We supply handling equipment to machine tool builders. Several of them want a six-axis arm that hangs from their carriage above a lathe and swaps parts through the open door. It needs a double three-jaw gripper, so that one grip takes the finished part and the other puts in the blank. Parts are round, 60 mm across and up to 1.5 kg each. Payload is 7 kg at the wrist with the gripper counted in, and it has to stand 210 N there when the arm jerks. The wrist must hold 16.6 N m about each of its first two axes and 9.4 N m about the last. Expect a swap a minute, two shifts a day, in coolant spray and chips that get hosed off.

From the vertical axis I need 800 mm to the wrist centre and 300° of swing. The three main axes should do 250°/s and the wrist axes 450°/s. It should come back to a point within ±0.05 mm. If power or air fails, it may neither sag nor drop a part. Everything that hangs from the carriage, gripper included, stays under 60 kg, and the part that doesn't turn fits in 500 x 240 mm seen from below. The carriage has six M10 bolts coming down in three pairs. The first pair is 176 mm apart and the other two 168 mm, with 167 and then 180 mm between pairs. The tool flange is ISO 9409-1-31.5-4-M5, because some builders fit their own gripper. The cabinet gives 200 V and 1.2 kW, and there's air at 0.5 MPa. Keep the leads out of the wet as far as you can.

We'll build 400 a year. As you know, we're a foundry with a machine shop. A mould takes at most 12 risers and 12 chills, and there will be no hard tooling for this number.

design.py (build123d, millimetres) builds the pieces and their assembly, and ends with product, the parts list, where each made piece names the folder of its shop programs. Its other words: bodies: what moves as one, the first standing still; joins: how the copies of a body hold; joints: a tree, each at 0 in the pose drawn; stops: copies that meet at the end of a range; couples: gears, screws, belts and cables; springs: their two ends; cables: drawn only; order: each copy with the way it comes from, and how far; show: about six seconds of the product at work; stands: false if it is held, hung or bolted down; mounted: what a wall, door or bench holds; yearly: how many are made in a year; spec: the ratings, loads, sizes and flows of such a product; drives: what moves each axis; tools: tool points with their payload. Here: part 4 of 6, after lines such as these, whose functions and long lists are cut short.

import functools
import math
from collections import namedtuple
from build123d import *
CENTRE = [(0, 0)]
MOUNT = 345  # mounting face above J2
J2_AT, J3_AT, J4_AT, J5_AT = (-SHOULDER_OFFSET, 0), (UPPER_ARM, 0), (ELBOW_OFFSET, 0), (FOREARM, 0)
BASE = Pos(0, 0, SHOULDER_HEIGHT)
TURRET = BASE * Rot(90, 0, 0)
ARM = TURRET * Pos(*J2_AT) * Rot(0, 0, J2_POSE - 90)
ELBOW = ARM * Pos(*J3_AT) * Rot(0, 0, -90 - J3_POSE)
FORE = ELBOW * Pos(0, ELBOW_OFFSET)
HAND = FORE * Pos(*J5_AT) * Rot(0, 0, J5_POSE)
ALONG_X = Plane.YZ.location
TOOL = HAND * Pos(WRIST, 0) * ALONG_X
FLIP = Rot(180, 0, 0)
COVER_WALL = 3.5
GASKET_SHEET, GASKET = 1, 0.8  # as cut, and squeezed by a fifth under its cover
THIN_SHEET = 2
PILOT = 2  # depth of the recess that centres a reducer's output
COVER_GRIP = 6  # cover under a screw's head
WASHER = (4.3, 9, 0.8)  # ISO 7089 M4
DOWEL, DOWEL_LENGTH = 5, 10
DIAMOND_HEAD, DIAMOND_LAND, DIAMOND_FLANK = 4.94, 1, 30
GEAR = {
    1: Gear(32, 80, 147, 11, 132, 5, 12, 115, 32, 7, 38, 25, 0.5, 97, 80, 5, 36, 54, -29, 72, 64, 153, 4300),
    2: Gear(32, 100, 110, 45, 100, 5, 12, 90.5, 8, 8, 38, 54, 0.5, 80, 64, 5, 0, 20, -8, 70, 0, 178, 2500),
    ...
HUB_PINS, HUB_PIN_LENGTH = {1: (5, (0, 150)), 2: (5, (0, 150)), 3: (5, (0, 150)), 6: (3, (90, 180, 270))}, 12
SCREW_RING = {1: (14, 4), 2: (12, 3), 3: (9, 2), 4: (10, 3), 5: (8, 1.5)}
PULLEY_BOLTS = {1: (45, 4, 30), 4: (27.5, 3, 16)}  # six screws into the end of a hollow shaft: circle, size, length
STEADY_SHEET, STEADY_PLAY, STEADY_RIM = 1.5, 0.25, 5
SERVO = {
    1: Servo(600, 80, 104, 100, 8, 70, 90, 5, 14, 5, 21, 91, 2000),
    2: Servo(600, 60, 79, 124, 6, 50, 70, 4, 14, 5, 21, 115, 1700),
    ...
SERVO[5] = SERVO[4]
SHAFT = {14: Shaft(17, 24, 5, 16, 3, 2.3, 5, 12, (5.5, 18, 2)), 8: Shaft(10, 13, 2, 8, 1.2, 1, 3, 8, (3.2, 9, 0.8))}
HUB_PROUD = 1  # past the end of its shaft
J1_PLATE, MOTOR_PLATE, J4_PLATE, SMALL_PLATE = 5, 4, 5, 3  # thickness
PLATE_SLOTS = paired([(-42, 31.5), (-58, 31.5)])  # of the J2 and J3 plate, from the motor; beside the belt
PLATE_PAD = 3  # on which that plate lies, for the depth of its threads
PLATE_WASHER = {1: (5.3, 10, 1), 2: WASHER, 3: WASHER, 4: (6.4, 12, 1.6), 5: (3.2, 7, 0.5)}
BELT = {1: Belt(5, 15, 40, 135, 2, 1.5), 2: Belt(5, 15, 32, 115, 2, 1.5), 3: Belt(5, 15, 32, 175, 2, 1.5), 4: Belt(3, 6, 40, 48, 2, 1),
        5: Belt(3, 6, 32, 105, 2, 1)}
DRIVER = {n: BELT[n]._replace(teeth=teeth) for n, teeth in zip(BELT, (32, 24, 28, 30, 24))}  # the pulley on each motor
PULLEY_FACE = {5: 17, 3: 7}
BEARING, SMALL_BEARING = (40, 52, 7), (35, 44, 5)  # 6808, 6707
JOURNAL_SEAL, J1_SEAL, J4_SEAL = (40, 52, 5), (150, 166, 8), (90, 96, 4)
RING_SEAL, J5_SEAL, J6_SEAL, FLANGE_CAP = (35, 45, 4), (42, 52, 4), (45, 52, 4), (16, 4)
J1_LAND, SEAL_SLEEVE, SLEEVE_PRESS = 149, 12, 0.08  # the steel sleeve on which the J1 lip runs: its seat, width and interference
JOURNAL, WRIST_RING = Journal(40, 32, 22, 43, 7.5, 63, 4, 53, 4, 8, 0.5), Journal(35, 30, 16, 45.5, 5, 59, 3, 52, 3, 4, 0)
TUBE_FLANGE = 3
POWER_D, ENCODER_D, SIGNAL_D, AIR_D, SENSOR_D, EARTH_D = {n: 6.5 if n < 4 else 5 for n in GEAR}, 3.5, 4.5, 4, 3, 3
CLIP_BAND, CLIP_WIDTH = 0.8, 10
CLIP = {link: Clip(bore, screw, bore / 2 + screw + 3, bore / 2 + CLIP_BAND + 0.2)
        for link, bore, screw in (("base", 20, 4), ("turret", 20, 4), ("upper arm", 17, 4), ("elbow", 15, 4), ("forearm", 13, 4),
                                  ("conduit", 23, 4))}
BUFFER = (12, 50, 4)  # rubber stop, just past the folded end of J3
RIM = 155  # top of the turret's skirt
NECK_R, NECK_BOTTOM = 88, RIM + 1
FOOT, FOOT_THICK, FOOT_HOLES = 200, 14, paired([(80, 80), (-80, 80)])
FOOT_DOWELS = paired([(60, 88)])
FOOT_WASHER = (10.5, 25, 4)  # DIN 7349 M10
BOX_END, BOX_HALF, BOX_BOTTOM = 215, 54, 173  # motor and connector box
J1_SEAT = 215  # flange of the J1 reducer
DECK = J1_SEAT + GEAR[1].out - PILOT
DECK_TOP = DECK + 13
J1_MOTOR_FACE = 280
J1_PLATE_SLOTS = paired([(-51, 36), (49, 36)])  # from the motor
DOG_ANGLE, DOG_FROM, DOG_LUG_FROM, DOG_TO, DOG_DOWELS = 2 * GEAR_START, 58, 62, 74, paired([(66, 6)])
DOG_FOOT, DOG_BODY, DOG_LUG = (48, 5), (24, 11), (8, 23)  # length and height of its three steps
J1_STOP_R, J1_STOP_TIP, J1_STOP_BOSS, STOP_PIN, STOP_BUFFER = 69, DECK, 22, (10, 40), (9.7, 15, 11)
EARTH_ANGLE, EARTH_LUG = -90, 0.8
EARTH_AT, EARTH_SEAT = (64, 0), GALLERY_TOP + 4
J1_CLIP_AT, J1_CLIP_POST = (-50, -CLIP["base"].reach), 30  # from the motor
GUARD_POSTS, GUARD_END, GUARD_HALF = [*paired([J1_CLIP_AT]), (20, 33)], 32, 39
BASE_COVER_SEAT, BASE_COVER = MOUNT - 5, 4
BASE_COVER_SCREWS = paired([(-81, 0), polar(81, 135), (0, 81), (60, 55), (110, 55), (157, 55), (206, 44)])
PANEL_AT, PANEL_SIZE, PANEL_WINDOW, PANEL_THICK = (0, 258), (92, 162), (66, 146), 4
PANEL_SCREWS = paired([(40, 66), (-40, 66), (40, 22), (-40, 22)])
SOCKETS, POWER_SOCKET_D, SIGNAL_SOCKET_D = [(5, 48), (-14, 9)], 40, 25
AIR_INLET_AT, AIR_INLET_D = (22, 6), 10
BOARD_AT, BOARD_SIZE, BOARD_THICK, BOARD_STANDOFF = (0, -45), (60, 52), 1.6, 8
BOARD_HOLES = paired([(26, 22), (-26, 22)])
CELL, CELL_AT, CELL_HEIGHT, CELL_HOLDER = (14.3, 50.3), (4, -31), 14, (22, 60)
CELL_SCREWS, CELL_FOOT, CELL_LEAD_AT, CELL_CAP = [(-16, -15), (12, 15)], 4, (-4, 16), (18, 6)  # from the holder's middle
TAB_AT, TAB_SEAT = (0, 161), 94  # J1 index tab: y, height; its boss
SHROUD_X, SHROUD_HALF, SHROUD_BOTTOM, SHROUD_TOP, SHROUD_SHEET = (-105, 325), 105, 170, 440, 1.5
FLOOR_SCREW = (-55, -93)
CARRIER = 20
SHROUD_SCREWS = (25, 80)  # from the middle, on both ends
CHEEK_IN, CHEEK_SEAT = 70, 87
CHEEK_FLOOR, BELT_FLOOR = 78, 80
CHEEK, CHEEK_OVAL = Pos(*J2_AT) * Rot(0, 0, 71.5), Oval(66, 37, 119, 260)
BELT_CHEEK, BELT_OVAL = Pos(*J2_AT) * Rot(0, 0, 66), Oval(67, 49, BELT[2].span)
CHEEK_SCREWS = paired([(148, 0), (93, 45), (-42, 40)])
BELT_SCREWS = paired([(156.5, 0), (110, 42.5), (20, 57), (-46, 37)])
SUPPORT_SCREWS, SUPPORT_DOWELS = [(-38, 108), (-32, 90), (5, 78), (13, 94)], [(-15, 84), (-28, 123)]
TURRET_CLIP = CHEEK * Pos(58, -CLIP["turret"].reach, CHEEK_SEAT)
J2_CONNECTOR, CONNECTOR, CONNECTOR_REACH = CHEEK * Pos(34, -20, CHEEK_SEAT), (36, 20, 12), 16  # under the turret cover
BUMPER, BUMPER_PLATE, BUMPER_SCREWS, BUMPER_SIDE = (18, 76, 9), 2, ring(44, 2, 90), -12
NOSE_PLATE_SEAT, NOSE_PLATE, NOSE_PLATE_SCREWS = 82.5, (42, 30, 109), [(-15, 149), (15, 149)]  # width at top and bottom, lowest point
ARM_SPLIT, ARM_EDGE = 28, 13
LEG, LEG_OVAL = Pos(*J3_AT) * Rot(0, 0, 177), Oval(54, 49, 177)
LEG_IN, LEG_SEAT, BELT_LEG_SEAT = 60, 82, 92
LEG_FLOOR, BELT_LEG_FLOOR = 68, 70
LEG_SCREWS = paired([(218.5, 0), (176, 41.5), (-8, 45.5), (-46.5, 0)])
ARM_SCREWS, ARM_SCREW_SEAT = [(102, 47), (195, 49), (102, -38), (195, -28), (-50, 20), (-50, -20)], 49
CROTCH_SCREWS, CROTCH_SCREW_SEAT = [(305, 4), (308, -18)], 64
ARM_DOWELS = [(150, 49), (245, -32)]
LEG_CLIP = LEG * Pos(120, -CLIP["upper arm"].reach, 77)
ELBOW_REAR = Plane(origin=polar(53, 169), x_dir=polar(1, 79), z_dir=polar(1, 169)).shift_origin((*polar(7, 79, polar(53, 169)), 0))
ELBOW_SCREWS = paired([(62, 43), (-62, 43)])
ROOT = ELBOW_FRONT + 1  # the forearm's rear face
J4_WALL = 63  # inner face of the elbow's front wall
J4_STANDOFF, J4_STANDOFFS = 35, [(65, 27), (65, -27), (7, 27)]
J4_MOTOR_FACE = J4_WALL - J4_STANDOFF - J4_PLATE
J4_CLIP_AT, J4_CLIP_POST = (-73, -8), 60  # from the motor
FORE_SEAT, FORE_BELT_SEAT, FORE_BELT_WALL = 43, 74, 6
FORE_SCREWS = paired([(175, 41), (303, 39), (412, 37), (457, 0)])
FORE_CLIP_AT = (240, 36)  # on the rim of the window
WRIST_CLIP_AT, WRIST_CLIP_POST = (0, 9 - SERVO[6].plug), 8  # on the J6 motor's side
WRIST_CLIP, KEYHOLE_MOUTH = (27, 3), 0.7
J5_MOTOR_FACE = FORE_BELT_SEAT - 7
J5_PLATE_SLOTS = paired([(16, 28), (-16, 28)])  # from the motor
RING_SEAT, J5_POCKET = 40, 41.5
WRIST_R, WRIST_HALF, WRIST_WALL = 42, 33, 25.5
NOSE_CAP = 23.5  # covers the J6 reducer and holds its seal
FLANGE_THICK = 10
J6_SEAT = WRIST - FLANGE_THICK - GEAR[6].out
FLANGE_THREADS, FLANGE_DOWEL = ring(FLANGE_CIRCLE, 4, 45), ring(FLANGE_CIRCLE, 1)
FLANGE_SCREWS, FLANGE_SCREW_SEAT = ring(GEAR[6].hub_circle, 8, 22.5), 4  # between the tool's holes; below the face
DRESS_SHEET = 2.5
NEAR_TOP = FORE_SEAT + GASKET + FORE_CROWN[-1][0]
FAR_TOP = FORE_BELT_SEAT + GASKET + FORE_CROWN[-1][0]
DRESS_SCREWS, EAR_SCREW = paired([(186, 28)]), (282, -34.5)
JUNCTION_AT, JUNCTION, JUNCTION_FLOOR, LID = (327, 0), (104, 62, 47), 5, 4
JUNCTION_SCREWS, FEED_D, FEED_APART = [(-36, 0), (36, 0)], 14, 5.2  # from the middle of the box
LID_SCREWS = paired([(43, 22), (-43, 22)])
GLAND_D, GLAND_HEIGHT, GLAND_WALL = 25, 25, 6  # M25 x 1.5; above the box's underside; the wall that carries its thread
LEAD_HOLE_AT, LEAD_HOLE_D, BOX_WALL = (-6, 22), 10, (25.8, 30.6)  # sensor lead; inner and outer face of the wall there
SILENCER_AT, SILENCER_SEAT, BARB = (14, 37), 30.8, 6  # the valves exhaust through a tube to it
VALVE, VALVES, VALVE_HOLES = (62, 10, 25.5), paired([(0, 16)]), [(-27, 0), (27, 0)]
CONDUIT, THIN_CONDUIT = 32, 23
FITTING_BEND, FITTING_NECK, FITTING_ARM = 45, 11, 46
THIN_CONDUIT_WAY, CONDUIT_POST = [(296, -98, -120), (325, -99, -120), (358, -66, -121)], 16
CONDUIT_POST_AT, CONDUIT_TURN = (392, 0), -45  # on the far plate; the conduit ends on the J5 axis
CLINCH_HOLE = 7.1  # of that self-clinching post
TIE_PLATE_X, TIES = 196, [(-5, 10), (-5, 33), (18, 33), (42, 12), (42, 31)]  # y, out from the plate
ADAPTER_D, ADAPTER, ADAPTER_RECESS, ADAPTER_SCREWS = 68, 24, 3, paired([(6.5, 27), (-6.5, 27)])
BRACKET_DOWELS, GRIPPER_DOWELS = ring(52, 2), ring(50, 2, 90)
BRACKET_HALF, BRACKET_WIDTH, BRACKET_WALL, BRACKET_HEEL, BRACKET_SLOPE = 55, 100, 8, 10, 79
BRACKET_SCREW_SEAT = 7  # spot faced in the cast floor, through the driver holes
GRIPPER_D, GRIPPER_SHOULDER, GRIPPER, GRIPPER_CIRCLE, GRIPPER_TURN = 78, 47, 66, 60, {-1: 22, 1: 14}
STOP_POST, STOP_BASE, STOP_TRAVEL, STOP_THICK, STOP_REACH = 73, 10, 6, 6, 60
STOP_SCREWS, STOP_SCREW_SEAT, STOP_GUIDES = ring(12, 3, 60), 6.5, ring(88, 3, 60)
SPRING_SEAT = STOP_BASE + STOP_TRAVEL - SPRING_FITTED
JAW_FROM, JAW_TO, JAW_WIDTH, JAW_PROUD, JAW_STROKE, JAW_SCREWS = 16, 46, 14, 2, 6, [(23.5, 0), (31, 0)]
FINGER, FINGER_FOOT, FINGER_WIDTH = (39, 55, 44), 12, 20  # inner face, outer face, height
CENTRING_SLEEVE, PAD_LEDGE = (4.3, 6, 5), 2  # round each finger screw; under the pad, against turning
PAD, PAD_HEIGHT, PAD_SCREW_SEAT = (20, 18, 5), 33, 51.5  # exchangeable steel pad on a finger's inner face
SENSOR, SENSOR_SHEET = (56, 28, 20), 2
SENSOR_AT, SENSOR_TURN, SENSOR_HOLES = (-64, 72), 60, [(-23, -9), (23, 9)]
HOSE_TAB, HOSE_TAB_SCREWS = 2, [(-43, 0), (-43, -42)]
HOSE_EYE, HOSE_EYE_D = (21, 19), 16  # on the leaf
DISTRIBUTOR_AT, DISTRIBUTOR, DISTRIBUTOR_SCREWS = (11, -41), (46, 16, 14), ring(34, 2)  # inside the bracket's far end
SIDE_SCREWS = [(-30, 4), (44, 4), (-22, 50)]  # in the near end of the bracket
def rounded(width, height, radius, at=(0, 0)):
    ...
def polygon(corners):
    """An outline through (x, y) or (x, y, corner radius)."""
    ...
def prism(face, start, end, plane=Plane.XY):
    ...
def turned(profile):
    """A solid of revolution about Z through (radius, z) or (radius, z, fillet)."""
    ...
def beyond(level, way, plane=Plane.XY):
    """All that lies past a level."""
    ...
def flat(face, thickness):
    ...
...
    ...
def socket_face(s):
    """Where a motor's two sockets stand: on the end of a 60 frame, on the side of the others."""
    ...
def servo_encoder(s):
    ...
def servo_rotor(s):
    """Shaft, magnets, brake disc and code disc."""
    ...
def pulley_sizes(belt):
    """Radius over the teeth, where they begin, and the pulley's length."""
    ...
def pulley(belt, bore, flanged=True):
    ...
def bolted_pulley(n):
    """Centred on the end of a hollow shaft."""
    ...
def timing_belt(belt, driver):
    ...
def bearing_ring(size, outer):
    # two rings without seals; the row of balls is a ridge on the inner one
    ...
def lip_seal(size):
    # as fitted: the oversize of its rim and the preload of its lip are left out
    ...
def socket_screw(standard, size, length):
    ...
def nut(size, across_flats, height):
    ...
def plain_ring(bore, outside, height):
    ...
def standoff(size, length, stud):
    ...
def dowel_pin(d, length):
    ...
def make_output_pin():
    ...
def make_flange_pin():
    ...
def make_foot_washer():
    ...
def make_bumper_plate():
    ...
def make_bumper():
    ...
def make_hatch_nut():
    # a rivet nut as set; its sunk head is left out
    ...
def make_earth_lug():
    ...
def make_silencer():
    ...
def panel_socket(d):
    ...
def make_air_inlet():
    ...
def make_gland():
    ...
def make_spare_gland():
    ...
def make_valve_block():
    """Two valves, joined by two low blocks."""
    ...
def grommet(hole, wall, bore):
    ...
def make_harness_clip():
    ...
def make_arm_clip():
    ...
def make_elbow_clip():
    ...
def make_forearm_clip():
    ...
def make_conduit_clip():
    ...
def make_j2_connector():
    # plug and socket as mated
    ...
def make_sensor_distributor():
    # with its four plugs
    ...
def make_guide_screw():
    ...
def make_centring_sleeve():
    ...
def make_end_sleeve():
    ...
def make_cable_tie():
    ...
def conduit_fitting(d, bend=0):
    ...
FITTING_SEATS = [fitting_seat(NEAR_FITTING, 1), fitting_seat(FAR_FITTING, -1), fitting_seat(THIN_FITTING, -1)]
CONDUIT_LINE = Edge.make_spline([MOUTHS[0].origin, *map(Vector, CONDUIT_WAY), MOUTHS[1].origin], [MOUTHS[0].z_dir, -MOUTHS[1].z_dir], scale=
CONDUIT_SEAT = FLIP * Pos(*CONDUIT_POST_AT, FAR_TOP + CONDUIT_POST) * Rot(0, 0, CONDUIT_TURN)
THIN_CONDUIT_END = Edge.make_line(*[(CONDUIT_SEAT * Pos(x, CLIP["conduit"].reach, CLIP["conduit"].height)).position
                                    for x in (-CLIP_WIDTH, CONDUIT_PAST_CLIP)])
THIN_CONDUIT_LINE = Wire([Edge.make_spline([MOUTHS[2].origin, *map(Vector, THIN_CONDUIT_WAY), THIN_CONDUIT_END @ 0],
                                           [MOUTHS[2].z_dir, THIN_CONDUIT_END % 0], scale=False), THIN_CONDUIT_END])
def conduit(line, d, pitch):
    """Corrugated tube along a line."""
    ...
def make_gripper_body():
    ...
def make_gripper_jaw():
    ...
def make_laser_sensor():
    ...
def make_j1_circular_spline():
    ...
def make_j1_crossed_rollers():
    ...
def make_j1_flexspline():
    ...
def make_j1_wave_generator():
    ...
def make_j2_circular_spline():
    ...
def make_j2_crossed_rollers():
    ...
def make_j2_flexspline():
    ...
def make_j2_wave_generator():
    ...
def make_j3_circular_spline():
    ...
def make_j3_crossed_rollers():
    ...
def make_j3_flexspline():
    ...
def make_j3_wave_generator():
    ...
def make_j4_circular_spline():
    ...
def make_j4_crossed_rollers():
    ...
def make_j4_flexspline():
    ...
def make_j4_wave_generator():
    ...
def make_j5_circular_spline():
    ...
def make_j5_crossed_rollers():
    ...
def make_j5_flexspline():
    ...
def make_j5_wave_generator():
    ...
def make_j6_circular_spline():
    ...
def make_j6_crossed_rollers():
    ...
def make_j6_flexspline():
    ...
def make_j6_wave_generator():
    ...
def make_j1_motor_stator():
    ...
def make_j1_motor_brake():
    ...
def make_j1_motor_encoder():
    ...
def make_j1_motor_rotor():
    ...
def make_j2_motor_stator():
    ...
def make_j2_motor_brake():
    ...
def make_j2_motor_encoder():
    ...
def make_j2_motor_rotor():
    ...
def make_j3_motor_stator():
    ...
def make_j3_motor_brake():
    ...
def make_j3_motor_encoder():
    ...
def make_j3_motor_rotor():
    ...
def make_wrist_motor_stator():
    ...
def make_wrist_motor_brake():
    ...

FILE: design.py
def make_wrist_motor_encoder():
    return servo_encoder(SERVO[4])


def make_wrist_motor_rotor():
    return servo_rotor(SERVO[4])


def make_j6_motor_stator():
    return servo_stator(SERVO[6])


def make_j6_motor_brake():
    return servo_brake(SERVO[6])


def make_j6_motor_encoder():
    return servo_encoder(SERVO[6])


def make_j6_motor_rotor():
    return servo_rotor(SERVO[6])


def make_j1_gear_pulley():
    return bolted_pulley(1)


def make_j1_motor_pulley():
    return pulley(DRIVER[1], SERVO[1].shaft)


def make_arm_pulley():
    return pulley(BELT[2], SERVO[2].shaft, flanged=False)


def make_j2_motor_pulley():
    return pulley(DRIVER[2], SERVO[2].shaft)


def make_j3_motor_pulley():
    return pulley(DRIVER[3], SERVO[3].shaft)


def make_j4_gear_pulley():
    return bolted_pulley(4)


def make_j4_motor_pulley():
    return pulley(DRIVER[4], SERVO[4].shaft)


def make_j5_pulley():
    return pulley(BELT[5], SERVO[5].shaft, flanged=False)


def make_j5_motor_pulley():
    return pulley(DRIVER[5], SERVO[5].shaft)


def make_arm_key():
    return parallel_key(SHAFT[14])


def make_wrist_key():
    return parallel_key(SHAFT[8])


def make_arm_end_washer():
    return plain_ring(*SHAFT[14].washer)


def make_wrist_end_washer():
    return plain_ring(*SHAFT[8].washer)


def make_j1_belt():
    return timing_belt(BELT[1], DRIVER[1])


def make_j2_belt():
    return timing_belt(BELT[2], DRIVER[2])


def make_j3_belt():
    return timing_belt(BELT[3], DRIVER[3])


def make_j4_belt():
    return timing_belt(BELT[4], DRIVER[4])


def make_j5_belt():
    return timing_belt(BELT[5], DRIVER[5])


def make_support_bearing_outer_ring():
    return bearing_ring(BEARING, outer=True)


def make_wrist_bearing_outer_ring():
    return bearing_ring(SMALL_BEARING, outer=True)


def make_support_bearing_inner_ring():
    return bearing_ring(BEARING, outer=False)


def make_wrist_bearing_inner_ring():
    return bearing_ring(SMALL_BEARING, outer=False)


def make_journal_seal():
    return lip_seal(JOURNAL_SEAL)


def make_j1_seal():
    return lip_seal(J1_SEAL)


def make_j4_seal():
    return lip_seal(J4_SEAL)


def make_wrist_ring_seal():
    return lip_seal(RING_SEAL)


def make_j5_seal():
    return lip_seal(J5_SEAL)


def make_j6_seal():
    return lip_seal(J6_SEAL)


def make_flange_cap():
    r, width = FLANGE_CAP[0] / 2, FLANGE_CAP[1]
    return turned([(0, width - 1), (r - 1, width - 1), (r - 1, 0), (r, 0), (r, width), (0, width)])


def make_dowel():
    return dowel_pin(DOWEL, DOWEL_LENGTH)


def make_diamond_pin():
    """The lands lie on the y axis, so the head has room in its hole along x."""
    shank = DOWEL_LENGTH / 2
    land = math.sqrt(DIAMOND_HEAD ** 2 - DIAMOND_LAND ** 2) / 2
    slope = math.tan(math.radians(DIAMOND_FLANK))
    waist = DIAMOND_LAND / 2 + land * slope
    with BuildPart() as pin:
        add(dowel_pin(DIAMOND_HEAD, DOWEL_LENGTH))
        add(prism(polygon([(waist, 0), (0, waist / slope), (-waist, 0), (0, -waist / slope)]), shank, DOWEL_LENGTH), mode=Mode.INTERSECT)
        add(dowel_pin(DOWEL, DOWEL_LENGTH) - beyond(shank, 1))
    return pin.part


def make_stop_pin():
    return dowel_pin(*STOP_PIN)


def make_stop_buffer():
    return plain_ring(*STOP_BUFFER)


def make_rubber_stop():
    return flat(rounded(*BUFFER[:2], 3), BUFFER[2])


def make_motor_standoff():
    return standoff(6, J4_STANDOFF, 8)


def make_board_standoff():
    return standoff(3, BOARD_STANDOFF, 3)


def make_air_inlet_nut():
    return nut(AIR_INLET_D, 13, 3)


def make_conduit():
    return conduit(CONDUIT_LINE, CONDUIT, 5)


def make_thin_conduit():
    return conduit(THIN_CONDUIT_LINE, THIN_CONDUIT, 4.5)


def make_elbow_fitting():
    return conduit_fitting(CONDUIT, FITTING_BEND)


def make_straight_fitting():
    return conduit_fitting(CONDUIT)


def make_thin_fitting():
    return conduit_fitting(THIN_CONDUIT)


def make_fitting_nut():
    return nut(CONDUIT - 7, 30, 5)


def make_thin_fitting_nut():
    return nut(THIN_CONDUIT - 7, 22, 5)


def make_grey_pad():
    return make_finger_pad()


def make_blue_pad():
    return make_finger_pad()


def make_sensor_nut():
    return nut(3, 5.5, 2.4)


# Posts under clips: thread, length, stud.
POSTS = {"Clip": (4, J1_CLIP_POST, 4.5), "Elbow": (4, J4_CLIP_POST, 6), "Wrist": (3, WRIST_CLIP_POST, 5)}


def make_clip_standoff():
    return standoff(*POSTS["Clip"])


def make_elbow_standoff():
    return standoff(*POSTS["Elbow"])


def make_wrist_standoff():
    return standoff(*POSTS["Wrist"])


def make_conduit_standoff():
    # as pressed in; its head, which lies flush in the sheet, is left out
    return plain_ring(4, CLINCH_HOLE, CONDUIT_POST)


def make_box_grommet():
    """Its membrane seals round the signal cable and the air tube."""
    with BuildPart() as seal:
        add(grommet(FEED_D, COVER_WALL + DRESS_SHEET + JUNCTION_FLOOR, 0))
        for side, d in ((1, SIGNAL_D), (-1, AIR_D)):
            with Locations((0, side * FEED_APART / 2)):
                Hole(d / 2)
    return seal.part


def make_tab_grommet():
    return grommet(HOSE_EYE_D, HOSE_TAB, 11.5)


def make_lead_grommet():
    return grommet(LEAD_HOLE_D, BOX_WALL[1] - BOX_WALL[0], 4)


def make_blind_grommet():
    return grommet(FEED_D, COVER_WALL + DRESS_SHEET, 0)


def make_earth_washer():
    return plain_ring(WASHER[0], 8, WASHER[2])


def make_seal_sleeve():
    return plain_ring(J1_LAND - SLEEVE_PRESS, J1_SEAL[0], SEAL_SLEEVE)


def make_power_socket():
    return panel_socket(POWER_SOCKET_D)


def make_power_socket_nut():
    return nut(POWER_SOCKET_D, 46, 3)


def make_signal_socket():
    return panel_socket(SIGNAL_SOCKET_D)


def make_signal_socket_nut():
    return nut(SIGNAL_SOCKET_D, 29, 3)


def make_washer():
    return plain_ring(*WASHER)


def make_j1_plate_washer():
    return plain_ring(*PLATE_WASHER[1])


def make_j4_plate_washer():
    return plain_ring(*PLATE_WASHER[4])


def make_j5_plate_washer():
    return plain_ring(*PLATE_WASHER[5])


# ================================================================ where things sit

def lift(height):
    return Pos(0, 0, height)


# Each reducer's frame on the link that holds its flange, and on the link that holds its output.
J5_UNIT = lift(-J5_SEAT - GEAR[5].thick)
UNIT = {1: BASE * lift(J1_SEAT), 2: ARM * lift(-J2_SEAT) * FLIP, 3: ELBOW * lift(-J3_SEAT) * FLIP,
        4: FORE * Pos(ROOT, 0) * ALONG_X * FLIP, 5: FORE * Pos(*J5_AT) * J5_UNIT, 6: HAND * Pos(J6_SEAT, 0) * ALONG_X}
OUTPUT = {**UNIT, 2: TURRET * Pos(*J2_AT, -J2_SEAT) * FLIP, 3: ARM * Pos(*J3_AT, -J3_SEAT) * FLIP, 5: HAND * J5_UNIT}
# Each belt drive's frame: on the joint's axis, level with the motor's flange, x toward the motor and z along its shaft.
DRIVE = {1: BASE * lift(J1_MOTOR_FACE), 2: TURRET * BELT_CHEEK * FLIP * lift(BELT_FLOOR + PLATE_PAD),
         3: ARM * LEG * FLIP * lift(BELT_LEG_FLOOR + PLATE_PAD), 4: FORE * Pos(J4_MOTOR_FACE, 0) * ALONG_X * Rot(0, 0, 180),
         5: FORE * Pos(*J5_AT) * Rot(0, 0, 180) * FLIP * lift(J5_MOTOR_FACE)}
INPUT = {1: UNIT[1], 2: DRIVE[2] * lift(J2_SEAT - BELT_FLOOR - PLATE_PAD), 3: DRIVE[3] * lift(J3_SEAT - BELT_LEG_FLOOR - PLATE_PAD),
         4: DRIVE[4] * lift(ROOT - J4_MOTOR_FACE) * FLIP, 5: DRIVE[5] * lift(J5_SEAT + GEAR[5].thick - J5_MOTOR_FACE) * FLIP,
         6: UNIT[6] * Rot(0, 0, 90)}
PLATE = {n: DRIVE[n] * Pos(BELT[n].span, 0) for n in BELT}
PLATE_THICK = {1: J1_PLATE, 2: MOTOR_PLATE, 3: MOTOR_PLATE, 4: J4_PLATE, 5: SMALL_PLATE}
MOTOR = {**PLATE, 4: PLATE[4] * Rot(0, 0, 180), 6: UNIT[6] * lift(-GEAR[6].depth) * Rot(0, 0, 90)}
ROTOR = {**PLATE, 6: MOTOR[6]}
PULLEY = {n: lift(s.shoulder) for n, s in SERVO.items()}
BOLTED_PULLEY = {n: INPUT[n] * lift(GEAR[n].shaft_to - PILOT) for n in PULLEY_BOLTS}
# The shoulder of each keyed shaft, by (axis, whether it is the motor's).
KEYED = {**{(n, True): ROTOR[n] * PULLEY[n] for n in SERVO}, **{(n, False): DRIVE[n] * PULLEY[n] for n in BELT if n not in PULLEY_BOLTS}}
ARM_SHAFTS, WRIST_SHAFTS = ([end for end in KEYED if SERVO[end[0]].shaft == d] for d in SHAFT)
KEYS = {end: frame * key_seat(SERVO[end[0]]) for end, frame in KEYED.items()}
HUB_ENDS = {end: frame * lift(SERVO[end[0]].shaft_length + HUB_PROUD) for end, frame in KEYED.items()}
SHAFT_BODY = {(n, on_motor): f"J{n} rotor" if on_motor and n in BELT else f"J{n} input" for n, on_motor in KEYED}
BELT_RUN = {n: DRIVE[n] * PULLEY[n] * lift(belt.hub + belt.rim + PULLEY_FACE[belt.pitch] / 2) for n, belt in BELT.items()}
TUBE = {n: UNIT[n] * lift(-GEAR[n].depth) * FLIP for n in (1, 4)}
PIVOT = {2: TURRET * Pos(*J2_AT, CHEEK_FLOOR), 3: ARM * Pos(*J3_AT, LEG_FLOOR), 5: FORE * Pos(*J5_AT, RING_SEAT)}

TURRET_COVER = TURRET * CHEEK * lift(CHEEK_SEAT)
BELT_COVER = TURRET * BELT_CHEEK * FLIP * lift(CHEEK_SEAT)
FORK_COVERS = [ARM * LEG * lift(LEG_SEAT), ARM * LEG * FLIP * lift(BELT_LEG_SEAT)]
REAR_COVER = ELBOW * ELBOW_REAR.location
FORE_COVERS = [FORE * lift(FORE_SEAT), FORE * FLIP * lift(FORE_BELT_SEAT)]
PANEL = BASE * Pos(BOX_END + GASKET, *PANEL_AT) * ALONG_X
BOARD = PANEL * Pos(*BOARD_AT) * Rot(0, 180, 0)
HOLDER = PANEL * Pos(*CELL_AT, PANEL_THICK)
FRONT = BASE * Plane((0, -SHROUD_HALF, 0), x_dir=(-1, 0, 0), z_dir=(0, 1, 0)).location
BACK = BASE * Plane.XZ.offset(-SHROUD_HALF).location
HATCH = BASE * Plane.XZ.offset(SHROUD_HALF).location
TAB = BASE * Pos(TAB_SEAT, *TAB_AT) * ALONG_X
NOSE = BASE * Pos(NOSE_PLATE_SEAT, 0) * ALONG_X
NEAR, FAR = FORE * lift(NEAR_TOP), FORE * FLIP * lift(FAR_TOP)
BOX = NEAR * Pos(*JUNCTION_AT, DRESS_SHEET)
GLAND, SPARE_GLAND = (BOX * Rot(0, 0, turn) * Pos(GLAND_SEAT, 0, GLAND_HEIGHT) * Rot(0, -90, 0) for turn in (0, 180))
BRACKET = TOOL * lift(ADAPTER_TOP)
SENSOR_PLATE = BRACKET * Plane.XZ.offset(-BRACKET_WIDTH / 2 - SENSOR_SHEET).location
GRIPPERS = [BRACKET * gripper_seat(side) for side in (-1, 1)]
JAWS = [gripper * Rot(0, 0, turn) for gripper in GRIPPERS for turn in (0, 120, 240)]
PADS = [jaw * Pos(FINGER[0] - PAD[2], 0, GRIPPER + JAW_PROUD + PAD_HEIGHT) * ALONG_X for jaw in JAWS]
STOP_BASES = [gripper * lift(STOP_POST) for gripper in GRIPPERS]
HOSE_GROMMET = BRACKET * lift(-HOSE_TAB) * leaf_frame(hose_tab_blank()[1][0], HOSE_TAB) * Pos(*HOSE_EYE)
SENSOR_HUB = BRACKET * Pos(*DISTRIBUTOR_AT, BRACKET_WALL)
STOP_DOG = UNIT[1] * Rot(0, 0, DOG_ANGLE) * lift(GEAR[1].thick)

EARTH = BASE * Pos(*EARTH_AT, EARTH_SEAT) * Rot(0, 0, EARTH_ANGLE)
SILENCER = BOX * Plane.XZ.location * Pos(*SILENCER_AT, -SILENCER_SEAT) * FLIP
LEAD_GROMMET = BOX * Plane.XZ.location * Pos(*LEAD_HOLE_AT, -BOX_WALL[0]) * FLIP
GUARD = PLATE[1] * lift(J1_PLATE + J1_CLIP_POST)
STEADY = ELBOW * Pos(J4_MOTOR_FACE - STEADY_SHEET, 0) * ALONG_X
ELBOW_POST = PLATE[4] * Pos(*J4_CLIP_AT) * FLIP
WRIST_POST = MOTOR[6] * Pos(SERVO[6].frame / 2, *WRIST_CLIP_AT) * Rot(0, 90, 0)
WRIST_CLIP_SEAT = MOTOR[6] * socket_face(SERVO[6]) * lift(WRIST_CLIP_POST)
CLIPS = {"base": GUARD * Pos(*J1_CLIP_AT, STEADY_SHEET), "turret": TURRET * TURRET_CLIP, "upper arm": ARM * LEG_CLIP,
         "elbow": ELBOW_POST * lift(J4_CLIP_POST) * Rot(0, 0, -50),
         "forearm": FORE * Pos(*FORE_CLIP_AT, FORE_SEAT + 2 * CLIP_BAND) * FLIP}
CONDUIT_CLIP = FORE * CONDUIT_SEAT
CONDUIT_SLEEVE = FORE * Plane(THIN_CONDUIT_END @ 1, z_dir=THIN_CONDUIT_END % 1).location
J2_PLUG = TURRET * J2_CONNECTOR * Rot(0, 0, 180)
BUMPERS = [TURRET * seat for seat in BUMPER_SEATS]
FOLD_BUFFER = ARM * FOLD_FACE * Pos(0, -165, -5) * ALONG_X
RIVET_NUTS = [*[HATCH * Pos(*at) for at in HATCH_SCREWS], BASE * Pos(*FLOOR_SCREW, SHROUD_BOTTOM) * FLIP]
# Dowels: the body, the copy that they are pressed into, the joint face and their places on it.
DOWELS = {"foot": ("base", "Base-1", BASE * lift(MOUNT), FOOT_DOWELS),
          "turret support": ("turret", "Turret-1", TURRET * lift(CHEEK_IN), SUPPORT_DOWELS),
          "arm support": ("upper arm", "Upper arm-1", ARM * lift(ARM_SPLIT), ARM_DOWELS),
          "adapter": ("flange", "Tool adapter-1", TOOL, FLANGE_DOWEL),
          "bracket": ("flange", "Tool adapter-1", BRACKET, BRACKET_DOWELS),
          **{f"gripper {k}": ("flange", "Gripper bracket-1", frame, GRIPPER_DOWELS) for k, frame in enumerate(GRIPPERS)},
          "stop dog": ("turret", "J1 circular spline-1", STOP_DOG, DOG_DOWELS)}
# The first pin of a pair is round and places the piece. The second is a diamond pin, pressed in with its lands square to the line between
# the two: it clocks the piece, and takes up the scatter of the holes' distance. The stop dog's two share the blow, so both are round.
DOWEL_SEATS = {"Dowel": [], "Diamond pin": []}
for joint, (*_, joint_face, places) in DOWELS.items():
    for pin_at in places:
        pin_seat = joint_face * Pos(*pin_at, -DOWEL_LENGTH / 2)
        if pin_at == places[0] or joint == "stop dog":
            DOWEL_SEATS["Dowel"].append((joint, pin_seat))
        else:
            DOWEL_SEATS["Diamond pin"].append((joint, pin_seat * Plane((0, 0, 0), x_dir=Vector(pin_at) - Vector(places[0])).location))
# The wall through which each output is screwed, the steel ring on it, and the pins across the joint.
HUB_WALL = {1: DECK_TOP - DECK - PILOT, 2: BELT_FLOOR - CHEEK_IN - PILOT, 3: BELT_LEG_FLOOR - LEG_IN - PILOT,
            4: ROOT - GEAR[4].out - J4_WALL, 5: WRIST_HALF - PILOT - WRIST_WALL, 6: FLANGE_THICK - FLANGE_SCREW_SEAT}
RING = {n: OUTPUT[n] * lift(GEAR[n].out + HUB_WALL[n]) for n in GEAR}
PINS = {n: [OUTPUT[n] * Pos(*at, GEAR[n].out) for at in hub_pins(n)] for n in HUB_PINS}
JAW_BODIES = [f"{which} jaw {k}" for which in ("upper", "lower") for k in (1, 2, 3)]
STAR_BODIES = ["upper star", "lower star"]

LINKS = ["base", "turret", "upper arm", "elbow", "forearm", "wrist", "flange"]
FLANGE_ON = {1: "turret", 2: "upper arm", 3: "elbow", 4: "forearm", 5: "forearm", 6: "wrist"}
OUTPUT_ON = {1: "base", 2: "turret", 3: "upper arm", 4: "elbow", 5: "wrist", 6: "flange"}

# ================================================================ screws

# Cap screws are class 12.9. Every screw but the earth screw goes in with medium thread locker, which also seals the through threads.
# The machined joints without a gasket (supports, reducer flanges, journals) get anaerobic flange sealant; neither is a piece
SCREWS, SCREWS_ON = {}, {}


def screws(size, length, body, frame, points, level, way=1, kind="Cap screw"):
    """Screws whose heads bear at that level of a frame and look along its z (way -1: against it). Gives the copies' names."""
    places = SCREWS.setdefault(piece := f"{kind} M{size}x{length}", [])
    names = [f"{piece}-{len(places) + k + 1}" for k in range(len(points))]
    places += [frame * Pos(x, y, level) * Rot(90 - 90 * way, 0, 0) for x, y in points]
    SCREWS_ON.setdefault(body, []).extend(names)
    return names


def standard_of(piece):
    return "ISO7380" if piece.startswith("Button") else "ISO4762"


def placed(piece):
    size, length = map(int, piece.split("M")[-1].split("x"))
    return [place * socket_screw(standard_of(piece), size, length) for place in SCREWS[piece]]


def cover_screws(body, frame, points, kind="Cover screw"):
    return screws(4, 14, body, frame, points, GASKET + COVER_GRIP, kind=kind)


FLANGE_RING = {n: screws(g.screw, length, FLANGE_ON[n], UNIT[n], flange_ring(g)[2 * (n == 1):],
                         *((0, -1) if n == 5 else (g.thick + NOSE_CAP * (n == 6), 1)))
               for (n, g), length in zip(GEAR.items(), (20, 55, 16, 12, 20, 40))}
HUB_RING = {n: screws(g.hub_screw, length, OUTPUT_ON[n], RING[n], hub_ring(g), SCREW_RING[n][1] if n in SCREW_RING else 0)
            for (n, g), length in zip(GEAR.items(), (25, 20, 16, 16, 12, 12))}
MOTOR_SCREWS = {n: screws(s.screw, {1: 14, 5: 8, 6: 8}.get(n, 10), LINKS[n - 1], MOTOR[n], motor_holes(s), -s.flange, -1) for n, s in SERVO.items()}
END_SCREWS = {end: screws(shaft.screw, shaft.screw_length, SHAFT_BODY[end], HUB_ENDS[end], CENTRE, shaft.washer[2],
                          kind="Button screw" if end == (1, True) else "Cap screw")
              for shaft, ends in zip(SHAFT.values(), (ARM_SHAFTS, WRIST_SHAFTS)) for end in ends}
PULLEY_SCREWS = {n: screws(size, length, f"J{n} input", BOLTED_PULLEY[n], pulley_ring(n), pulley_sizes(BELT[n])[2])
                 for n, (circle, size, length) in PULLEY_BOLTS.items()}
PLATE_SCREWS = {n: screws(size, length, LINKS[n - 1], PLATE[n], slots,
                          *((-PLATE_WASHER[n][2], -1) if n == 4 else (PLATE_THICK[n] + PLATE_WASHER[n][2], 1)))
                for n, size, length, slots in ((1, 5, 16, J1_PLATE_SLOTS), (2, 4, 12, PLATE_SLOTS), (3, 4, 12, PLATE_SLOTS),
                                               (4, 6, 16, J4_PLATE_SLOTS[:1]), (5, 3, 10, J5_PLATE_SLOTS))}
TUBE_SCREWS = {n: screws(3, 8, FLANGE_ON[n], TUBE[n], back_ring(GEAR[n]), TUBE_FLANGE) for n in TUBE}
PIVOT_SCREWS = {n: screws(j.screw, length, LINKS[n - 1], PIVOT[n], journal_ring(j), j.thick)
                for n, j, length in ((2, JOURNAL, 10), (3, JOURNAL, 10), (5, WRIST_RING, 8))}
FIX = {
    "stop dog": screws(5, 25, "turret", STOP_DOG, DOG_SCREWS, DOG_FOOT[1]),
    "earth": screws(4, 8, "base", EARTH, CENTRE, EARTH_LUG + WASHER[2]),
    "foot": screws(10, 35, "base", BASE, FOOT_HOLES, MOUNT - FOOT_THICK - FOOT_WASHER[2], -1),
    "guard": screws(4, 8, "base", GUARD, GUARD_POSTS[1:], STEADY_SHEET, kind="Button screw"),
    "steady": screws(6, 16, "elbow", STEADY, J4_STANDOFFS[1:], 0, -1),
    "bumpers": [screws(4, 8, "turret", frame, BUMPER_SCREWS, BUMPER_PLATE, kind="Button screw") for frame in BUMPERS],
    "base cover": screws(4, 12, "base", BASE, BASE_COVER_SCREWS, BASE_COVER_SEAT + GASKET + BASE_COVER, kind="Button screw"),
    "connector plate": screws(4, 12, "base", PANEL, PANEL_SCREWS, PANEL_THICK),
    "board": screws(3, 6, "base", BOARD, BOARD_HOLES, BOARD_STANDOFF + BOARD_THICK, kind="Button screw"),
    "cell holder": screws(3, 8, "base", HOLDER, CELL_SCREWS, CELL_FOOT),
    "hatch": screws(5, 12, "base", HATCH, HATCH_SCREWS, SHROUD_SHEET, kind="Button screw"),
    "shroud floor": screws(5, 10, "base", RIVET_NUTS[-1], CENTRE, 0, kind="Button screw"),
    "index tab": screws(5, 8, "base", TAB, CENTRE, THIN_SHEET),
    **{name: [copy for x, way in zip(SHROUD_X, (-1, 1))
              for copy in screws(5, 10, "base", BASE * ALONG_X, [(side * y, MOUNT + CARRIER / 2) for y in SHROUD_SCREWS], x, way, "Button screw")]
       for name, side in (("shroud front", -1), ("shroud back", 1))},
    "turret support": screws(6, 20, "turret", TURRET, SUPPORT_SCREWS, CHEEK_FLOOR),
    "turret cover": cover_screws("turret", TURRET_COVER, CHEEK_SCREWS),
    "belt cover": cover_screws("turret", BELT_COVER, BELT_SCREWS),
    "nose plate": screws(3, 8, "turret", NOSE, NOSE_PLATE_SCREWS, THIN_SHEET, kind="Cover screw"),
    "arm support": screws(5, 30, "upper arm", ARM, ARM_SCREWS, ARM_SCREW_SEAT, kind="Cover screw")
    + screws(5, 45, "upper arm", ARM, CROTCH_SCREWS, CROTCH_SCREW_SEAT),
    "fork covers": [cover_screws("upper arm", frame, LEG_SCREWS) for frame in FORK_COVERS],
    "elbow cover": cover_screws("elbow", REAR_COVER, ELBOW_SCREWS),
    "forearm covers": [cover_screws("forearm", FORE_COVERS[0], FORE_SCREWS[:4], "Cap screw") + cover_screws("forearm", FORE_COVERS[0], FORE_SCREWS[4:]),
                       cover_screws("forearm", FORE_COVERS[1], FORE_SCREWS)],
    "near plate": screws(6, 12, "forearm", NEAR, DRESS_SCREWS, DRESS_SHEET + THIN_SHEET),
    "ear": screws(4, 10, "forearm", NEAR, [EAR_SCREW], DRESS_SHEET),
    "far plate": screws(6, 10, "forearm", FAR, DRESS_SCREWS, DRESS_SHEET) + screws(4, 10, "forearm", FAR, BOX_SCREWS, DRESS_SHEET),
    "box": screws(4, 14, "forearm", BOX, JUNCTION_SCREWS, JUNCTION_FLOOR),
    "valves": screws(3, 30, "forearm", BOX, VALVE_SCREWS, JUNCTION_FLOOR + VALVE[2]),
    "lid": screws(4, 12, "forearm", BOX, LID_SCREWS, JUNCTION[2] + GASKET + LID, kind="Button screw"),
    "adapter": screws(5, 16, "flange", TOOL, FLANGE_THREADS, 8),
    "bracket": screws(6, 20, "flange", BRACKET, ADAPTER_SCREWS, BRACKET_SCREW_SEAT),
    "hose tab": screws(5, 10, "flange", BRACKET, HOSE_TAB_SCREWS, -HOSE_TAB, -1),
    "sensor plate": screws(3, 8, "flange", SENSOR_PLATE, SIDE_SCREWS, 0, -1, "Cover screw"),
    "sensor": screws(3, 25, "flange", SENSOR_PLATE * SENSOR_PLACE, SENSOR_HOLES, -SENSOR[2], -1),
    "grippers": [screws(5, 55, "flange", frame, GRIPPER_SCREWS, GRIPPER_SHOULDER) for frame in GRIPPERS],
    "work stops": [screws(3, 12, "flange", frame, STOP_SCREWS, STOP_SCREW_SEAT) for frame in STOP_BASES],
    "distributor": screws(3, 12, "flange", SENSOR_HUB, DISTRIBUTOR_SCREWS, -BRACKET_WALL, -1, "Button screw"),
    "clips": {link: screws(CLIP[link].screw, 2 * CLIP[link].screw, link, frame, CENTRE, *((0, -1) if link == "forearm" else (2 * CLIP_BAND, 1)),
                           "Button screw") for link, frame in CLIPS.items()},
    "wrist clip": screws(3, 8, "wrist", WRIST_POST, CENTRE, WRIST_CLIP_POST + WRIST_CLIP[1]),
    "conduit clip": screws(4, 8, "forearm", CONDUIT_CLIP, CENTRE, 2 * CLIP_BAND, kind="Button screw"),
    "J2 connector": screws(4, 8, "turret", J2_PLUG, CENTRE, 2 * CLIP_BAND, kind="Button screw"),
    "pads": [screws(3, 16, body, frame, CENTRE, PAD[2] + PAD_SCREW_SEAT - FINGER[0]) for body, frame in zip(JAW_BODIES, PADS)],
    "fingers": [screws(4, 20, body, frame, JAW_SCREWS, GRIPPER + JAW_PROUD + FINGER_FOOT) for body, frame in zip(JAW_BODIES, JAWS)],
}

if __name__ == "__main__":
    fork_gasket = make_fork_gasket()
    fork_cover = make_fork_cover()
    forearm_gasket = make_forearm_gasket()
    forearm_cover = make_forearm_cover()
    journal = make_journal()
    arm_motor_plate = make_arm_motor_plate()
    harness_clip = make_harness_clip()
    cable_tie = make_cable_tie()
    gripper_body = make_gripper_body()
    gripper_jaw = make_gripper_jaw()
    finger = make_finger()
    work_stop = make_work_stop()
    stop_base = make_stop_base()
    stop_spring = make_stop_spring()
    guide_screw = make_guide_screw()
    centring_sleeve = make_centring_sleeve()
    bumper = make_bumper()
    bumper_plate = make_bumper_plate()
    output_pin = make_output_pin()
    flange_pin = make_flange_pin()
    foot_washer = make_foot_washer()
    clip_standoff = make_clip_standoff()
    dowel = make_dowel()
    diamond_pin = make_diamond_pin()
    wrist_motor_stator = make_wrist_motor_stator()
    wrist_motor_brake = make_wrist_motor_brake()
    wrist_motor_encoder = make_wrist_motor_encoder()
    wrist_motor_rotor = make_wrist_motor_rotor()
    arm_pulley = make_arm_pulley()
    arm_key = make_arm_key()
    wrist_key = make_wrist_key()
    arm_end_washer = make_arm_end_washer()
    wrist_end_washer = make_wrist_end_washer()
    support_bearing_outer_ring = make_support_bearing_outer_ring()
    support_bearing_inner_ring = make_support_bearing_inner_ring()
    journal_seal = make_journal_seal()
    motor_standoff = make_motor_standoff()
    board_standoff = make_board_standoff()
    hatch_nut = make_hatch_nut()
    fitting_nut = make_fitting_nut()
    grey_pad = make_grey_pad()
    blue_pad = make_blue_pad()
    sensor_nut = make_sensor_nut()
    washer = make_washer()
    j1_plate_washer = make_j1_plate_washer()
    j5_plate_washer = make_j5_plate_washer()
    assembly = Compound(children=[
        BASE * make_base(),  # Base-1
        BASE * lift(MOUNT) * make_carrier_plate(),  # Carrier plate-1
        FRONT * make_shroud_front(),  # Shroud front-1
        BACK * make_shroud_back(),  # Shroud back-1
        HATCH * make_hatch(),  # Hatch-1
        TAB * make_index_tab(),  # Index tab-1
        BASE * lift(BASE_COVER_SEAT) * make_base_gasket(),  # Base gasket-1
        BASE * lift(BASE_COVER_SEAT + GASKET) * make_base_cover(),  # Base cover-1
        PANEL * make_connector_plate(),  # Connector plate-1
        BOARD * lift(BOARD_STANDOFF) * make_encoder_board(),  # Encoder board-1
        TURRET * make_turret(),  # Turret-1
        TURRET * make_turret_support(),  # Turret support-1
        NOSE * make_nose_plate(),  # Nose plate-1
        TURRET_COVER * make_turret_gasket(),  # Turret gasket-1
        TURRET_COVER * lift(GASKET) * make_turret_cover(),  # Turret cover-1
        BELT_COVER * make_belt_gasket(),  # Belt gasket-1
        BELT_COVER * lift(GASKET) * make_belt_cover(),  # Belt cover-1
        ARM * make_upper_arm(),  # Upper arm-1
        ARM * make_arm_support(),  # Arm support-1
        *[seat * fork_gasket for seat in FORK_COVERS],  # Fork gasket
        *[seat * lift(GASKET) * fork_cover for seat in FORK_COVERS],  # Fork cover
        ELBOW * make_elbow_housing(),  # Elbow housing-1
        REAR_COVER * make_elbow_gasket(),  # Elbow gasket-1
        REAR_COVER * lift(GASKET) * make_elbow_cover(),  # Elbow cover-1
        FORE * make_forearm(),  # Forearm-1
        *[seat * forearm_gasket for seat in FORE_COVERS],  # Forearm gasket
        *[seat * lift(GASKET) * forearm_cover for seat in FORE_COVERS],  # Forearm cover
        HAND * make_wrist_body(),  # Wrist body-1
        TOOL * make_tool_flange(),  # Tool flange-1
        *[PIVOT[n] * journal for n in (2, 3)],  # Journal
        PIVOT[5] * make_wrist_ring(),  # Wrist ring-1
        TUBE[1] * make_j1_cable_tube(),  # J1 cable tube-1
        TUBE[4] * make_j4_cable_tube(),  # J4 cable tube-1
        PLATE[1] * make_j1_motor_plate(),  # J1 motor plate-1
        *[PLATE[n] * arm_motor_plate for n in (2, 3)],  # Arm motor plate
        PLATE[4] * make_j4_motor_plate(),  # J4 motor plate-1
        PLATE[5] * make_j5_motor_plate(),  # J5 motor plate-1
        NEAR * make_near_plate(),  # Near plate-1
        FAR * make_far_plate(),  # Far plate-1
        NEAR * lift(DRESS_SHEET) * make_tie_plate(),  # Tie plate-1
        BOX * make_junction_box(),  # Junction box-1
        BOX * lift(JUNCTION[2]) * make_box_gasket(),  # Box gasket-1
        BOX * lift(JUNCTION[2] + GASKET) * make_box_lid(),  # Box lid-1
        GLAND * make_gland(),  # Gland-1
        SPARE_GLAND * make_spare_gland(),  # Spare gland-1
        BOX * lift(JUNCTION_FLOOR) * make_valve_block(),  # Valve block-1
        *[CLIPS[link] * harness_clip for link in LINKS[:2]],  # Harness clip
        CLIPS["upper arm"] * make_arm_clip(),  # Arm clip-1
        CLIPS["elbow"] * make_elbow_clip(),  # Elbow clip-1
        CLIPS["forearm"] * make_forearm_clip(),  # Forearm clip-1
        WRIST_CLIP_SEAT * make_wrist_clip(),  # Wrist clip-1
        CONDUIT_CLIP * make_conduit_clip(),  # Conduit clip-1
        ELBOW_POST * make_elbow_standoff(),  # Elbow standoff-1
        WRIST_POST * make_wrist_standoff(),  # Wrist standoff-1
        FAR * Pos(*CONDUIT_POST_AT) * make_conduit_standoff(),  # Conduit standoff-1
        CONDUIT_SLEEVE * make_end_sleeve(),  # End sleeve-1
        J2_PLUG * make_j2_connector(),  # J2 connector-1
        FOLD_BUFFER * make_rubber_stop(),  # Rubber stop-1
        *[seat * bumper_plate for seat in BUMPERS],  # Bumper plate
        *[seat * lift(BUMPER_PLATE) * bumper for seat in BUMPERS],  # Bumper
        *[NEAR * Pos(TIE_PLATE_X + THIN_SHEET, y, DRESS_SHEET + 2 * THIN_SHEET + out) * Plane.ZX.location * cable_tie
          for y, out in TIES],  # Cable tie
        TOOL * make_tool_adapter(),  # Tool adapter-1
        BRACKET * make_gripper_bracket(),  # Gripper bracket-1
        BRACKET * lift(-HOSE_TAB) * make_hose_tab(),  # Hose tab-1
        SENSOR_PLATE * make_sensor_plate(),  # Sensor plate-1
        SENSOR_PLATE * SENSOR_PLACE * make_laser_sensor(),  # Laser sensor-1
        *[seat * gripper_body for seat in GRIPPERS],  # Gripper body
        *[seat * gripper_jaw for seat in JAWS],  # Gripper jaw
        *[seat * lift(GRIPPER + JAW_PROUD) * finger for seat in JAWS],  # Finger
        *[seat * lift(STOP_BASE + STOP_TRAVEL) * work_stop for seat in STOP_BASES],  # Work stop
        *[seat * stop_base for seat in STOP_BASES],  # Stop base
        *[seat * Pos(*at, SPRING_SEAT) * stop_spring for seat in STOP_BASES for at in STOP_GUIDES],  # Stop spring
        *[seat * Pos(*at) * guide_screw for seat in STOP_BASES for at in STOP_GUIDES],  # Guide screw
        *[seat * Pos(*at, GRIPPER + JAW_PROUD - CENTRING_SLEEVE[2] / 2) * centring_sleeve for seat in JAWS for at in JAW_SCREWS],  # Centring sleeve
        SENSOR_HUB * make_sensor_distributor(),  # Sensor distributor-1
        PANEL * Pos(*AIR_INLET_AT, PANEL_THICK) * make_air_inlet(),  # Air inlet-1
        *[seat * dowel for _, seat in DOWEL_SEATS["Dowel"]],  # Dowel
        *[seat * diamond_pin for _, seat in DOWEL_SEATS["Diamond pin"]],  # Diamond pin
        UNIT[1] * make_j1_circular_spline(),  # J1 circular spline-1
        UNIT[1] * make_j1_crossed_rollers(),  # J1 crossed rollers-1
        OUTPUT[1] * make_j1_flexspline(),  # J1 flexspline-1
        INPUT[1] * make_j1_wave_generator(),  # J1 wave generator-1

        UNIT[2] * make_j2_circular_spline(),  # J2 circular spline-1
        UNIT[2] * make_j2_crossed_rollers(),  # J2 crossed rollers-1
        OUTPUT[2] * make_j2_flexspline(),  # J2 flexspline-1
        INPUT[2] * make_j2_wave_generator(),  # J2 wave generator-1
        UNIT[3] * make_j3_circular_spline(),  # J3 circular spline-1
        UNIT[3] * make_j3_crossed_rollers(),  # J3 crossed rollers-1
        OUTPUT[3] * make_j3_flexspline(),  # J3 flexspline-1
        INPUT[3] * make_j3_wave_generator(),  # J3 wave generator-1
        UNIT[4] * make_j4_circular_spline(),  # J4 circular spline-1
        UNIT[4] * make_j4_crossed_rollers(),  # J4 crossed rollers-1
        OUTPUT[4] * make_j4_flexspline(),  # J4 flexspline-1
        INPUT[4] * make_j4_wave_generator(),  # J4 wave generator-1
        UNIT[5] * make_j5_circular_spline(),  # J5 circular spline-1
        UNIT[5] * make_j5_crossed_rollers(),  # J5 crossed rollers-1
        OUTPUT[5] * make_j5_flexspline(),  # J5 flexspline-1
        INPUT[5] * make_j5_wave_generator(),  # J5 wave generator-1
        UNIT[6] * make_j6_circular_spline(),  # J6 circular spline-1
        UNIT[6] * make_j6_crossed_rollers(),  # J6 crossed rollers-1
        OUTPUT[6] * make_j6_flexspline(),  # J6 flexspline-1
        INPUT[6] * make_j6_wave_generator(),  # J6 wave generator-1
        MOTOR[1] * make_j1_motor_stator(),  # J1 motor stator-1
        MOTOR[1] * make_j1_motor_brake(),  # J1 motor brake-1
        MOTOR[1] * make_j1_motor_encoder(),  # J1 motor encoder-1
        ROTOR[1] * make_j1_motor_rotor(),  # J1 motor rotor-1
        MOTOR[2] * make_j2_motor_stator(),  # J2 motor stator-1
        MOTOR[2] * make_j2_motor_brake(),  # J2 motor brake-1
        MOTOR[2] * make_j2_motor_encoder(),  # J2 motor encoder-1
        ROTOR[2] * make_j2_motor_rotor(),  # J2 motor rotor-1
        MOTOR[3] * make_j3_motor_stator(),  # J3 motor stator-1
        MOTOR[3] * make_j3_motor_brake(),  # J3 motor brake-1
        MOTOR[3] * make_j3_motor_encoder(),  # J3 motor encoder-1
        ROTOR[3] * make_j3_motor_rotor(),  # J3 motor rotor-1
        *[MOTOR[n] * wrist_motor_stator for n in (4, 5)],  # Wrist motor stator
        *[MOTOR[n] * wrist_motor_brake for n in (4, 5)],  # Wrist motor brake
        *[MOTOR[n] * wrist_motor_encoder for n in (4, 5)],  # Wrist motor encoder
        *[ROTOR[n] * wrist_motor_rotor for n in (4, 5)],  # Wrist motor rotor
        MOTOR[6] * make_j6_motor_stator(),  # J6 motor stator-1
        MOTOR[6] * make_j6_motor_brake(),  # J6 motor brake-1
        MOTOR[6] * make_j6_motor_encoder(),  # J6 motor encoder-1
        ROTOR[6] * make_j6_motor_rotor(),  # J6 motor rotor-1
        BOLTED_PULLEY[1] * make_j1_gear_pulley(),  # J1 gear pulley-1
        PLATE[1] * PULLEY[1] * make_j1_motor_pulley(),  # J1 motor pulley-1
        *[DRIVE[n] * PULLEY[n] * arm_pulley for n in (2, 3)],  # Arm pulley
        PLATE[2] * PULLEY[2] * make_j2_motor_pulley(),  # J2 motor pulley-1
        PLATE[3] * PULLEY[3] * make_j3_motor_pulley(),  # J3 motor pulley-1
        BOLTED_PULLEY[4] * make_j4_gear_pulley(),  # J4 gear pulley-1
        PLATE[4] * PULLEY[4] * make_j4_motor_pulley(),  # J4 motor pulley-1
        DRIVE[5] * PULLEY[5] * make_j5_pulley(),  # J5 pulley-1
        PLATE[5] * PULLEY[5] * make_j5_motor_pulley(),  # J5 motor pulley-1
        *[KEYS[end] * arm_key for end in ARM_SHAFTS],  # Arm key
        *[KEYS[end] * wrist_key for end in WRIST_SHAFTS],  # Wrist key
        *[HUB_ENDS[end] * arm_end_washer for end in ARM_SHAFTS],  # Arm end washer
        *[HUB_ENDS[end] * wrist_end_washer for end in WRIST_SHAFTS],  # Wrist end washer
        BELT_RUN[1] * make_j1_belt(),  # J1 belt-1
        BELT_RUN[2] * make_j2_belt(),  # J2 belt-1
        BELT_RUN[3] * make_j3_belt(),  # J3 belt-1
        BELT_RUN[4] * make_j4_belt(),  # J4 belt-1
        BELT_RUN[5] * make_j5_belt(),  # J5 belt-1
        *[PIVOT[n] * lift(-JOURNAL.length) * support_bearing_outer_ring for n in (2, 3)],  # Support bearing outer ring
        PIVOT[5] * lift(-WRIST_RING.length) * make_wrist_bearing_outer_ring(),  # Wrist bearing outer ring-1
        *[PIVOT[n] * lift(-JOURNAL.length) * support_bearing_inner_ring for n in (2, 3)],  # Support bearing inner ring
        PIVOT[5] * lift(-WRIST_RING.length) * make_wrist_bearing_inner_ring(),  # Wrist bearing inner ring-1
        *[PIVOT[n] * lift(BEARING[2] + JOURNAL_SEAL[2] + 0.5 - JOURNAL.length) * FLIP * journal_seal for n in (2, 3)],  # Journal seal
        BASE * lift(NECK_BOTTOM + 1) * make_j1_seal(),  # J1 seal-1
        UNIT[4] * lift(2) * make_j4_seal(),  # J4 seal-1
        *[ELBOW * Pos(J4_WALL, *at) * Rot(0, -90, 0) * motor_standoff for at in J4_STANDOFFS],  # Motor standoff
        *[BOARD * Pos(*at) * board_standoff for at in BOARD_HOLES],  # Board standoff
        *[seat * lift(-SHROUD_SHEET) * FLIP * hatch_nut for seat in RIVET_NUTS],  # Hatch nut
        PANEL * Pos(*AIR_INLET_AT) * FLIP * make_air_inlet_nut(),  # Air inlet nut-1
        FORE * make_conduit(),  # Conduit-1
        FORE * make_thin_conduit(),  # Thin conduit-1
        FORE * FITTING_SEATS[0] * make_elbow_fitting(),  # Elbow fitting-1
        FORE * FITTING_SEATS[1] * make_straight_fitting(),  # Straight fitting-1
        FORE * FITTING_SEATS[2] * make_thin_fitting(),  # Thin fitting-1
        *[FORE * seat * lift(-DRESS_SHEET) * FLIP * fitting_nut for seat in FITTING_SEATS[:2]],  # Fitting nut
        FORE * FITTING_SEATS[2] * lift(-DRESS_SHEET) * FLIP * make_thin_fitting_nut(),  # Thin fitting nut-1
        *[seat * grey_pad for seat in PADS[:3]],  # Grey pad
        *[seat * blue_pad for seat in PADS[3:]],  # Blue pad
        *[SENSOR_PLATE * SENSOR_PLACE * Pos(*at, SENSOR_SHEET) * sensor_nut for at in SENSOR_HOLES],  # Sensor nut
        *[PLATE[1] * Pos(*at, J1_PLATE) * clip_standoff for at in GUARD_POSTS],  # Clip standoff
        GUARD * make_harness_guard(),  # Harness guard-1
        STEADY * make_tube_steady(),  # Tube steady-1
        NEAR * Pos(*JUNCTION_AT, -COVER_WALL) * make_box_grommet(),  # Box grommet-1
        HOSE_GROMMET * make_tab_grommet(),  # Tab grommet-1
        PANEL * lift(-GASKET) * make_connector_gasket(),  # Connector gasket-1
        STOP_DOG * make_stop_dog(),  # Stop dog-1
        LEAD_GROMMET * make_lead_grommet(),  # Lead grommet-1
        FAR * Pos(*JUNCTION_AT, -COVER_WALL) * make_blind_grommet(),  # Blind grommet-1
        SILENCER * make_silencer(),  # Silencer-1
        EARTH * make_earth_lug(),  # Earth lug-1
        EARTH * lift(EARTH_LUG) * make_earth_washer(),  # Earth washer-1
        BASE * lift(RIM) * make_seal_sleeve(),  # Seal sleeve-1
        PANEL * Pos(*SOCKETS[0], PANEL_THICK) * make_power_socket(),  # Power socket-1
        PANEL * Pos(*SOCKETS[0]) * FLIP * make_power_socket_nut(),  # Power socket nut-1
        PANEL * Pos(*SOCKETS[1], PANEL_THICK) * make_signal_socket(),  # Signal socket-1
        PANEL * Pos(*SOCKETS[1]) * FLIP * make_signal_socket_nut(),  # Signal socket nut-1
        *[PLATE[n] * Pos(*at, MOTOR_PLATE) * washer for n in (2, 3) for at in PLATE_SLOTS],  # Washer
        *[PLATE[1] * Pos(*at, J1_PLATE) * j1_plate_washer for at in J1_PLATE_SLOTS],  # J1 plate washer
        PLATE[4] * Pos(*J4_PLATE_SLOTS[0]) * FLIP * make_j4_plate_washer(),  # J4 plate washer-1
        *[PLATE[5] * Pos(*at, SMALL_PLATE) * j5_plate_washer for at in J5_PLATE_SLOTS],  # J5 plate washer
        RING[1] * make_j1_screw_ring(),  # J1 screw ring-1
        RING[2] * make_j2_screw_ring(),  # J2 screw ring-1
        RING[3] * make_j3_screw_ring(),  # J3 screw ring-1
        RING[4] * make_j4_screw_ring(),  # J4 screw ring-1
        RING[5] * make_j5_screw_ring(),  # J5 screw ring-1
        *[seat * output_pin for n in (1, 2, 3) for seat in PINS[n]],  # Output pin
        *[seat * flange_pin for seat in PINS[6]],  # Flange pin
        *[BASE * Pos(*at, MOUNT - FOOT_THICK) * FLIP * foot_washer for at in FOOT_HOLES],  # Foot washer
        HAND * lift(WRIST_HALF) * FLIP * make_wrist_ring_seal(),  # Wrist ring seal-1
